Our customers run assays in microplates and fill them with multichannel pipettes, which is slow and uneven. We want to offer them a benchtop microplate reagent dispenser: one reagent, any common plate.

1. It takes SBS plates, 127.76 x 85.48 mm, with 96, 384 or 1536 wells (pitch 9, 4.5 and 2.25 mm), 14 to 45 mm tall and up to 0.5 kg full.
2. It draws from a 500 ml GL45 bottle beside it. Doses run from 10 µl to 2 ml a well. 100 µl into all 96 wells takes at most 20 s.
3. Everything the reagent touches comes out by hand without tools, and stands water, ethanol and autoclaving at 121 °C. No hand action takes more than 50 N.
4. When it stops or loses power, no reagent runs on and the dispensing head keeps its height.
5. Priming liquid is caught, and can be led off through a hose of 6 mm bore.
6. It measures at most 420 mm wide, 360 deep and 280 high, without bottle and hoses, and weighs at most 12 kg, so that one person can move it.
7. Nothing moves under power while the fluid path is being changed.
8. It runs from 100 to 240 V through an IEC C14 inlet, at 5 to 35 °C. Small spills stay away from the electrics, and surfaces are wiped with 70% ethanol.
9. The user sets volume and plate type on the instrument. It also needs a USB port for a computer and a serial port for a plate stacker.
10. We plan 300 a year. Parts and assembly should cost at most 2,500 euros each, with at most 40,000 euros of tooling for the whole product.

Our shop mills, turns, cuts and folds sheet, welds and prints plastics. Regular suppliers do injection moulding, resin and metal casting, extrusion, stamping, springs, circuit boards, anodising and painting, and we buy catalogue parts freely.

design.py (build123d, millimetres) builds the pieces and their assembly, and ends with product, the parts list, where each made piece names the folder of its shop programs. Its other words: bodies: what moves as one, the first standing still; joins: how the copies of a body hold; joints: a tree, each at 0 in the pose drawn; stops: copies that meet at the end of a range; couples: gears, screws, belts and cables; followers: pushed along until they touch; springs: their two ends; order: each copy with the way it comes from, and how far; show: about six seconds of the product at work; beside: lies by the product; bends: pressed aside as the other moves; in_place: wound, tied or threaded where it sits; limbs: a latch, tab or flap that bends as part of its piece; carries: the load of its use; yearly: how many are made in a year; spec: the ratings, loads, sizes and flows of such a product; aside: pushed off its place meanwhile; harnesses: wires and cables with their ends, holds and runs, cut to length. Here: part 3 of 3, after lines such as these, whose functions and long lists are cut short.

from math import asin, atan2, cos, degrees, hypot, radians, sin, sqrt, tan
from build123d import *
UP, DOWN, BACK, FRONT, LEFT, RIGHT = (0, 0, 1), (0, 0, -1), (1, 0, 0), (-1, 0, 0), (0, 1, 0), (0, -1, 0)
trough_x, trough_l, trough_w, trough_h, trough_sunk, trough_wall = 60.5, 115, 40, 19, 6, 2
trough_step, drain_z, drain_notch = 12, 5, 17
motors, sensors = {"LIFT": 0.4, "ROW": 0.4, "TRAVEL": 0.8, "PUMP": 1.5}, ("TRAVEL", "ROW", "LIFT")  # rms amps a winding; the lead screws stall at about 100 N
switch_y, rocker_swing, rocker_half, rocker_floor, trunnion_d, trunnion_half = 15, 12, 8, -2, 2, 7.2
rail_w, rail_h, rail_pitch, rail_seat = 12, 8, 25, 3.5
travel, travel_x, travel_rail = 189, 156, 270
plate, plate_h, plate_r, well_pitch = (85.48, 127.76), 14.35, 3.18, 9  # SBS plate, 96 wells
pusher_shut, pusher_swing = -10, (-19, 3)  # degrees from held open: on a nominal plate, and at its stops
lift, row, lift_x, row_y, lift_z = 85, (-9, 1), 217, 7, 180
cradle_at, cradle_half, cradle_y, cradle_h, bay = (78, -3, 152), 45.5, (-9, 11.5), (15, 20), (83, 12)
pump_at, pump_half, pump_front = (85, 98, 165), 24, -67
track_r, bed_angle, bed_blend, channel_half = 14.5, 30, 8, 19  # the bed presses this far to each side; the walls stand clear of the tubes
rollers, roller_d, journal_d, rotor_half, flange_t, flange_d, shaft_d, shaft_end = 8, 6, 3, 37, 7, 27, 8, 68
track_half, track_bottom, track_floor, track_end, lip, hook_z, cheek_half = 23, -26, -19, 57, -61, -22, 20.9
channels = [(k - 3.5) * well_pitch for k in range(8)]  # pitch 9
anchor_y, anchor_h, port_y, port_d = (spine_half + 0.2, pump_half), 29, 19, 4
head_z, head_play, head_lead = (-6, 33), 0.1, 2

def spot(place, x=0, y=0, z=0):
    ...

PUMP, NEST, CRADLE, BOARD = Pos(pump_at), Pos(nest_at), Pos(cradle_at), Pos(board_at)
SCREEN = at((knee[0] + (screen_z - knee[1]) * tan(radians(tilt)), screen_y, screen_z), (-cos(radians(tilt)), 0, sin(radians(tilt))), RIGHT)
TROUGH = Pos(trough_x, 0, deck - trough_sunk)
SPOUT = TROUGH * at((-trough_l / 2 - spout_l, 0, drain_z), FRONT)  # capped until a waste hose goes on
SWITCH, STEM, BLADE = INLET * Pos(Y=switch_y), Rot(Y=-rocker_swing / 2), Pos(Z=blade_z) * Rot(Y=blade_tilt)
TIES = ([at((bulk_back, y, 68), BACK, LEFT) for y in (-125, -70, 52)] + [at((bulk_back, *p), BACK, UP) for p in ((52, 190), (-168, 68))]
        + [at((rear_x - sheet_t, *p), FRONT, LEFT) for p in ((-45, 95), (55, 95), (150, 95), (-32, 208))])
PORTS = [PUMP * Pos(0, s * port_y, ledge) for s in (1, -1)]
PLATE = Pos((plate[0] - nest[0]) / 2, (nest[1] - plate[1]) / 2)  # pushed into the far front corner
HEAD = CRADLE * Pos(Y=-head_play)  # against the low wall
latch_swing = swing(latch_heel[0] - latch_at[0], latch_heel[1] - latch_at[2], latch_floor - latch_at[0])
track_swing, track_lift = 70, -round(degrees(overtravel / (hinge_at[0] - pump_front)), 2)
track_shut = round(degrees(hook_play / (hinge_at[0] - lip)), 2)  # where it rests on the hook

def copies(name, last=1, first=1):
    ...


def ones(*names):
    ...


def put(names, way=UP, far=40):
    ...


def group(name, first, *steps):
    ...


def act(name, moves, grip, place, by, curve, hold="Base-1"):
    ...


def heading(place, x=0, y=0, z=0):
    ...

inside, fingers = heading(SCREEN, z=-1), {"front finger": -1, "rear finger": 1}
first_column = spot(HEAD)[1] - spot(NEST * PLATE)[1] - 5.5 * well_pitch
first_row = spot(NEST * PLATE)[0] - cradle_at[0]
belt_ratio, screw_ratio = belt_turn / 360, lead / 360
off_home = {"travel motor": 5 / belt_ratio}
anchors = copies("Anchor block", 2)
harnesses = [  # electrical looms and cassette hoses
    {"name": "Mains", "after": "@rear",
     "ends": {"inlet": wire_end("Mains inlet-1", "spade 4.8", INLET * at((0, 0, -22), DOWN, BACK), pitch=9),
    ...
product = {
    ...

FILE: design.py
    "followers": [
        {"joint": "rocker plunger", "between": ones("Rocker plunger", "Contact blade"), "toward": -1},
        {"joint": "contact", "between": ones("Contact blade", "Rocker plunger"), "toward": 1},  # it tips as the plunger crosses the knife edge
        {"joint": "latch", "between": ones("Latch", "Track"), "toward": -1},
        *[{"joint": name, "between": ones("Nozzle block", "Cradle"), "toward": -1} for name in fingers],
        *[{"joint": f"plunger {k}", "between": [f"Plunger ball-{k}", "Nozzle block-1"], "toward": 1} for k in (1, 2)],
    ],
    "bends": [[hose, other] for hose in copies("Pump tube", 8) for other in copies("Roller", rollers) + ones("Track")],
    "harnesses": harnesses,
    "carries": [{"on": ["Tray-1"], "newtons": 5}],  # a full deep-well plate
    "spec": {
        "size": [None, None, 245], "grams": 10700, "volts": 230, "watts": 60, "range_c": [5, 35],
        "mates": [["Tray-1", "SBS nest"], ["Nozzle block-1", "pitch 9"], ["Microplate-1", "SBS plate"], ["Microplate-1", "wells 96"]],
        "wetted": ones("Inlet weight", "Connector", "Pump tube", "Nozzle", "Trough", "Drain cap"), "meets": ["water", "ethanol", "autoclave"],
        # one of eight channels; at least one roller always shuts its pump tube, which is drawn open
        "flows": [{"of": "water", "bar": 1, "in": spot(PORTS[0], channels[0], 0, anchor_h - 1), "out": spot(PORTS[1], channels[0], 0, anchor_h - 1)},
                  {"of": "water", "bar": 1, "in": spot(HEAD, channels[0], 0, head_z[0] + 8), "out": spot(HEAD, channels[0], 0, head_z[0] - 4.5), "bore": 0.5}],
        "work": [{"drive": f"{axis} motor", "by": "motor", "out": axis, "travel": stroke, "newtons": force, "rated": 260 * motors[axis.upper()]}
                 for axis, stroke, force in (("travel", travel, 10), ("row", row[1] - row[0], 20), ("lift", lift, 20))],
        "loads": [{"joint": "pump", "newton_metres": 0.6}, {"on": "Cradle-1", "newtons": 100, "way": UP, "at": cradle_at},
                  {"on": "Track-1", "newtons": 95, "way": DOWN, "at": spot(PUMP, z=-track_r)}],
        "acts": [
            act("key press", "power", "Mains rocker-1", spot(SWITCH, 6, 0, 5.9), ["Rocker spring-1", ones("Rocker plunger", "Contact blade")],
                [[0, 4], [4.4, 3.5], [6, 0.9], [7.6, -1.7], [rocker_swing, -2.2]]),
            act("lid latch", "latch", "Latch-1", spot(PUMP, pump_front - 1, 0, 16), ["Latch spring-1", "friction of the hook under the tubes' load"],
                [[0, 11], [8.5, 13], [9, 5], [latch_swing, 5.5]]),
            {"act": "hang the cassette", "mate": "tubing cassette", "grip": anchors[1], "at": spot(PORTS[1], z=anchor_h - 6), "hold": "Base-1",
             "by": ["stretch of the pump tubes", "friction as it slides in on its ledge"], "curve": [[0, 0], [8, 8], [9, 2.5], [14, 2.5]], "source": "worked"},
            act("close the track", "track", "Track-1", spot(PUMP, lip + 5, 0, track_bottom),
                ["weight", ones("Track", "Latch"), "Latch spring-1", *[["Track-1", name] for name in copies("Pump tube", 8)]],
                [[track_swing, 0.7], [2.9, 1.6], [2.8, 8], [1.8, 16], [1.5, 5], [1, 9], [0.5, 17], [0.2, 29], [track_shut, 49]], hold="Pump top-1"),
            act("seat the nozzle block", "nozzle block", "Nozzle block-1", spot(HEAD, z=head_z[1] - 6), [ones("Nozzle block", "Cradle"), "bought ball plungers"],
                [[35, -0.3], [18, -0.3], [16.4, 6.5], [15.5, 2.3], [14, 2.3], [12.3, 13], [11.5, 7], [0.8, 7], [0, 2]]),
            act("plate in nest", "plate", "Microplate-1", spot(NEST * PLATE, z=10), ["weight"], [[20, -0.44], [0, -0.44]]),
            act("take the plate out", "plate", "Microplate-1", spot(NEST * PLATE, z=10), ["weight"], [[0, 0.44], [20, 0.44]]),
            act("lift", "trough", "Trough-1", spot(TROUGH, 20, 0, trough_h - 3), ["weight", "Trough magnet-1"], [[0, 5], [1, 1.8], [4, 0.4], [20, 0.2]]),
            act("pull the drain cap", "drain cap", "Drain cap-1", spot(SPOUT, z=-2), [ones("Drain cap", "Trough")], [[0, 10], [3, 10], [5, 4], [9, 0], [12, 0]]),
            {"act": "hose on barb", "mate": "hose 6", "grip": "Trough-1", "at": spot(TROUGH, -trough_l / 2 - 12, 0, drain_z), "hold": "Base-1",
             "by": ["stretch of the hose"], "curve": [[0, 0], [6, 25], [11, 20]], "source": "worked"},
        ],
    },
    "beside": ones("Bottle", "Inlet weight"),
    "order": [
        {"put": ["Base-1"]}, put(copies("Foot", 4), DOWN), put(copies("Stop pin", 4) + copies("Rail pin", 4) + ones("Trough magnet")),
        put(ones("Travel rail", "Travel block")), put(ones("Row rail", "Row block")), put(copies("Rail screw", 6)),
        {**put("Rail screw-7"), "aside": {"Row block-1": [row[0] + 1, 0, 0]}},
        put("Home sensor-2"), put(copies("Sensor screw", 4, 3)), put("Carriage-1"), put(copies("Carriage screw", 4) + copies("Carrier pin", 2)),
        group("foot", "Lift foot-1", put("Lead nut-1", BACK), put(copies("Flange screw", 2), BACK),
              put(ones("Lift motor", "Lift lead screw"), DOWN, 160), put(copies("Lift motor screw", 4))),
        put("@foot"), put(copies("Foot screw", 4)),
        group("column", "Lift column-1", put(copies("Rail pin", 6, 5) + copies("Stop pin", 6, 5), RIGHT), put(ones("Lift rail", "Lift block"), RIGHT),
              put(copies("Rail screw", 9, 8), RIGHT), {**put("Rail screw-10", RIGHT), "aside": {"Lift block-1": [0, 0, -rail_pitch]}}),
        put("@column", UP, 60), put(copies("Column screw", 4), LEFT),
        group("row drive", "Row bracket-1", put(ones("Row motor", "Row lead screw"), BACK, 60), put(copies("Lock washer", 4), FRONT), put(copies("Row motor screw", 4), FRONT)),
        put("@row drive", BACK, 95), put(copies("Bracket screw", 2)),
        group("bulkhead", "Bulkhead-1", put("Release pin-1", FRONT), put(ones("Travel motor", "Travel motor shaft"), BACK), put(copies("Travel motor screw", 4), FRONT),
              put("Pulley-1", FRONT), put("Pulley screw-1"), put("Idler stud-1", FRONT), put("Idler nut-1", BACK), put("Idler-1", FRONT), put("Idler clip-1", DOWN),
              put("Home sensor-1", FRONT), put(copies("Sensor screw", 2), FRONT), put(["Home sensor-3"] + copies("Tie mount", 5), BACK), put(copies("Sensor screw", 6, 5), BACK)),
        put("@bulkhead", UP, 220), put(copies("Bulkhead screw", 5), DOWN),
        {"put": ["Belt-1"], "in_place": "wound"}, put("Belt clamp-1", LEFT), put(copies("Clamp screw", 2)),
        group("nut", "Nut bracket-1", put("Lead nut-2"), put(copies("Flange screw", 4, 3))),
        group("arm", "Lift arm-1", put(copies("Arm pin", 2), LEFT)),

        put("@arm", FRONT, 100), put("@nut", UP, 80), put(copies("Lock washer", 8, 5), RIGHT), put(copies("Arm screw", 4), RIGHT),
        group("rotor", "Rotor shaft-1", put("Rotor flange-1", BACK), put(copies("Roller", rollers), FRONT, 100), put("Rotor flange-2", FRONT), put(copies("Rotor screw", 2), LEFT),
              put(ones("Bearing outer", "Bearing inner"), BACK), put(["Bearing outer-2", "Bearing inner-2"], FRONT)),  # pressed on by their inner rings
        group("nose", "Pump nose-1", put(copies("Pump dowel", 2)), put("Latch spring-1", FRONT), put("Latch-1", FRONT), put("Latch pin-1", LEFT, 50)),
        group("pump", "Pump mount-1", put(copies("Pump dowel", 4, 3)), put("Track sensor-1", FRONT), put("Track sensor screw-1", RIGHT),
              put("@rotor", FRONT), put("Coupling-1", BACK), put("Coupling screw-1", LEFT),
              put("Track-1", FRONT, 130), put("Hinge screw-1", RIGHT), put("Hinge screw-2", LEFT), put("@nose", FRONT), put("Pump top-1"),
              put(copies("Top screw", 3) + copies("Nose screw", 2) + ones("Outlet marker")), put(copies("Screw plug", 2))),
        put("@pump", FRONT, 180), put(copies("Mount screw", 2), BACK), put(ones("Pump motor", "Pump motor shaft"), BACK),
        put(copies("Pump motor screw", 4), BACK, 80), put("Coupling screw-2", LEFT),
        # the earth screws and nuts are tightened once their ring terminals are on
        put(copies("Spacer", 4)), put("Controller-1"), put(copies("Board screw", 4)),
        put(copies("Toothed washer", 4, 3)), put(copies("Earth screw", 2)), put("Toothed washer-5", BACK), put("Earth screw-3", BACK),
        group("rear", "Rear panel-1", put("Earth stud-1", BACK), *[put(f"{name}-{k}", FRONT) for k in (1, 2) for name in ("Toothed washer", "Earth nut")],
              put(ones("Mains inlet", "Mains rocker", "Rocker spring", "Rocker plunger", "Contact blade"), BACK),
              put(ones("Power supply") + copies("Tie mount", len(TIES), 6), FRONT), put(copies("Supply screw", 2), BACK)),
        put("@rear", BACK), put(copies("Panel screw", 3)),
        group("nest", "Tray frame-1", put("Tray-1"), put(ones("Far fence", "Near fence", "Rear fence")), put(copies("Fence screw", 7), DOWN),
              put("Pusher-1", DOWN), put("Pusher pivot-1", DOWN), put("Tray screw-4")),
        put("Pusher spring-1", RIGHT, 20), put("@nest"), put(copies("Tray screw", 3)),
        group("retainer", "Screen retainer-1", put(copies("Foam strip", 4), heading(SCREEN, z=1))),
        group("cover", "Cover-1", put("Bezel-1", heading(SCREEN, z=1)), put("Display-1", inside), put("@retainer", inside), put(copies("Bezel screw", 4), inside)),
        put("@cover", FRONT, 320), put("Side screw-1", RIGHT), put("Side screw-2", LEFT), put(copies("Rear screw", 2), BACK),
        group("cradle", "Cradle-1", *[put([f"Plunger-{k}", f"Plunger ball-{k}"], LEFT) for k in (1, 2)]), put("@cradle", RIGHT), put(copies("Knurled screw", 2), LEFT, 20),
        group("trough", "Trough-1", put("Trough keeper-1", DOWN)), put("@trough"), put("Drain cap-1", FRONT),
        # the cassette is built on the bench and hung in whole with the track open; here it is built in place over the lowered track
        group("inlet", anchors[0], put("Cassette key-1", RIGHT), put(copies("Connector", 8))), group("outlet", anchors[1], put(copies("Connector", 16, 9))),
        *[{**put(name, way, 20), "aside": {"Track-1": [0, 0, -5]}} for name, way in (("@inlet", LEFT), ("@outlet", RIGHT))],
        {"put": copies("Pump tube", 8), "in_place": "threaded"},
        # each delivery hose is passed through the block and pushed onto its nozzle outside; then the nozzle is pressed home
        put("Nozzle block-1"), put(copies("Nozzle", 8), DOWN),
        put("Bottle-1"), put("Inlet weight-1", UP, 200), put("Microplate-1"),
    ],
    "show": [
        {"move": {"power": rocker_swing}, "light": True, "seconds": 0.3},
        {"move": {**off_home, "pusher": pusher_shut}, "seconds": 0.2},
        {"move": {"travel motor": first_column / belt_ratio, "row motor": -first_row / screw_ratio, "lift motor": (lift - 1) / screw_ratio}, "seconds": 1.2},
        *[step for k in range(4) for step in ({"move": {"pump": 180 * (k + 1)}, "seconds": 0.5},
                                              {"move": {"travel motor": (first_column + well_pitch * (k + 1)) / belt_ratio}, "seconds": 0.3})],
        {"move": {**off_home, "row motor": 0, "lift motor": 0}, "seconds": 1.2},
        {"move": {"travel motor": 0, "pusher": 0}, "seconds": 0.2},
    ],
}
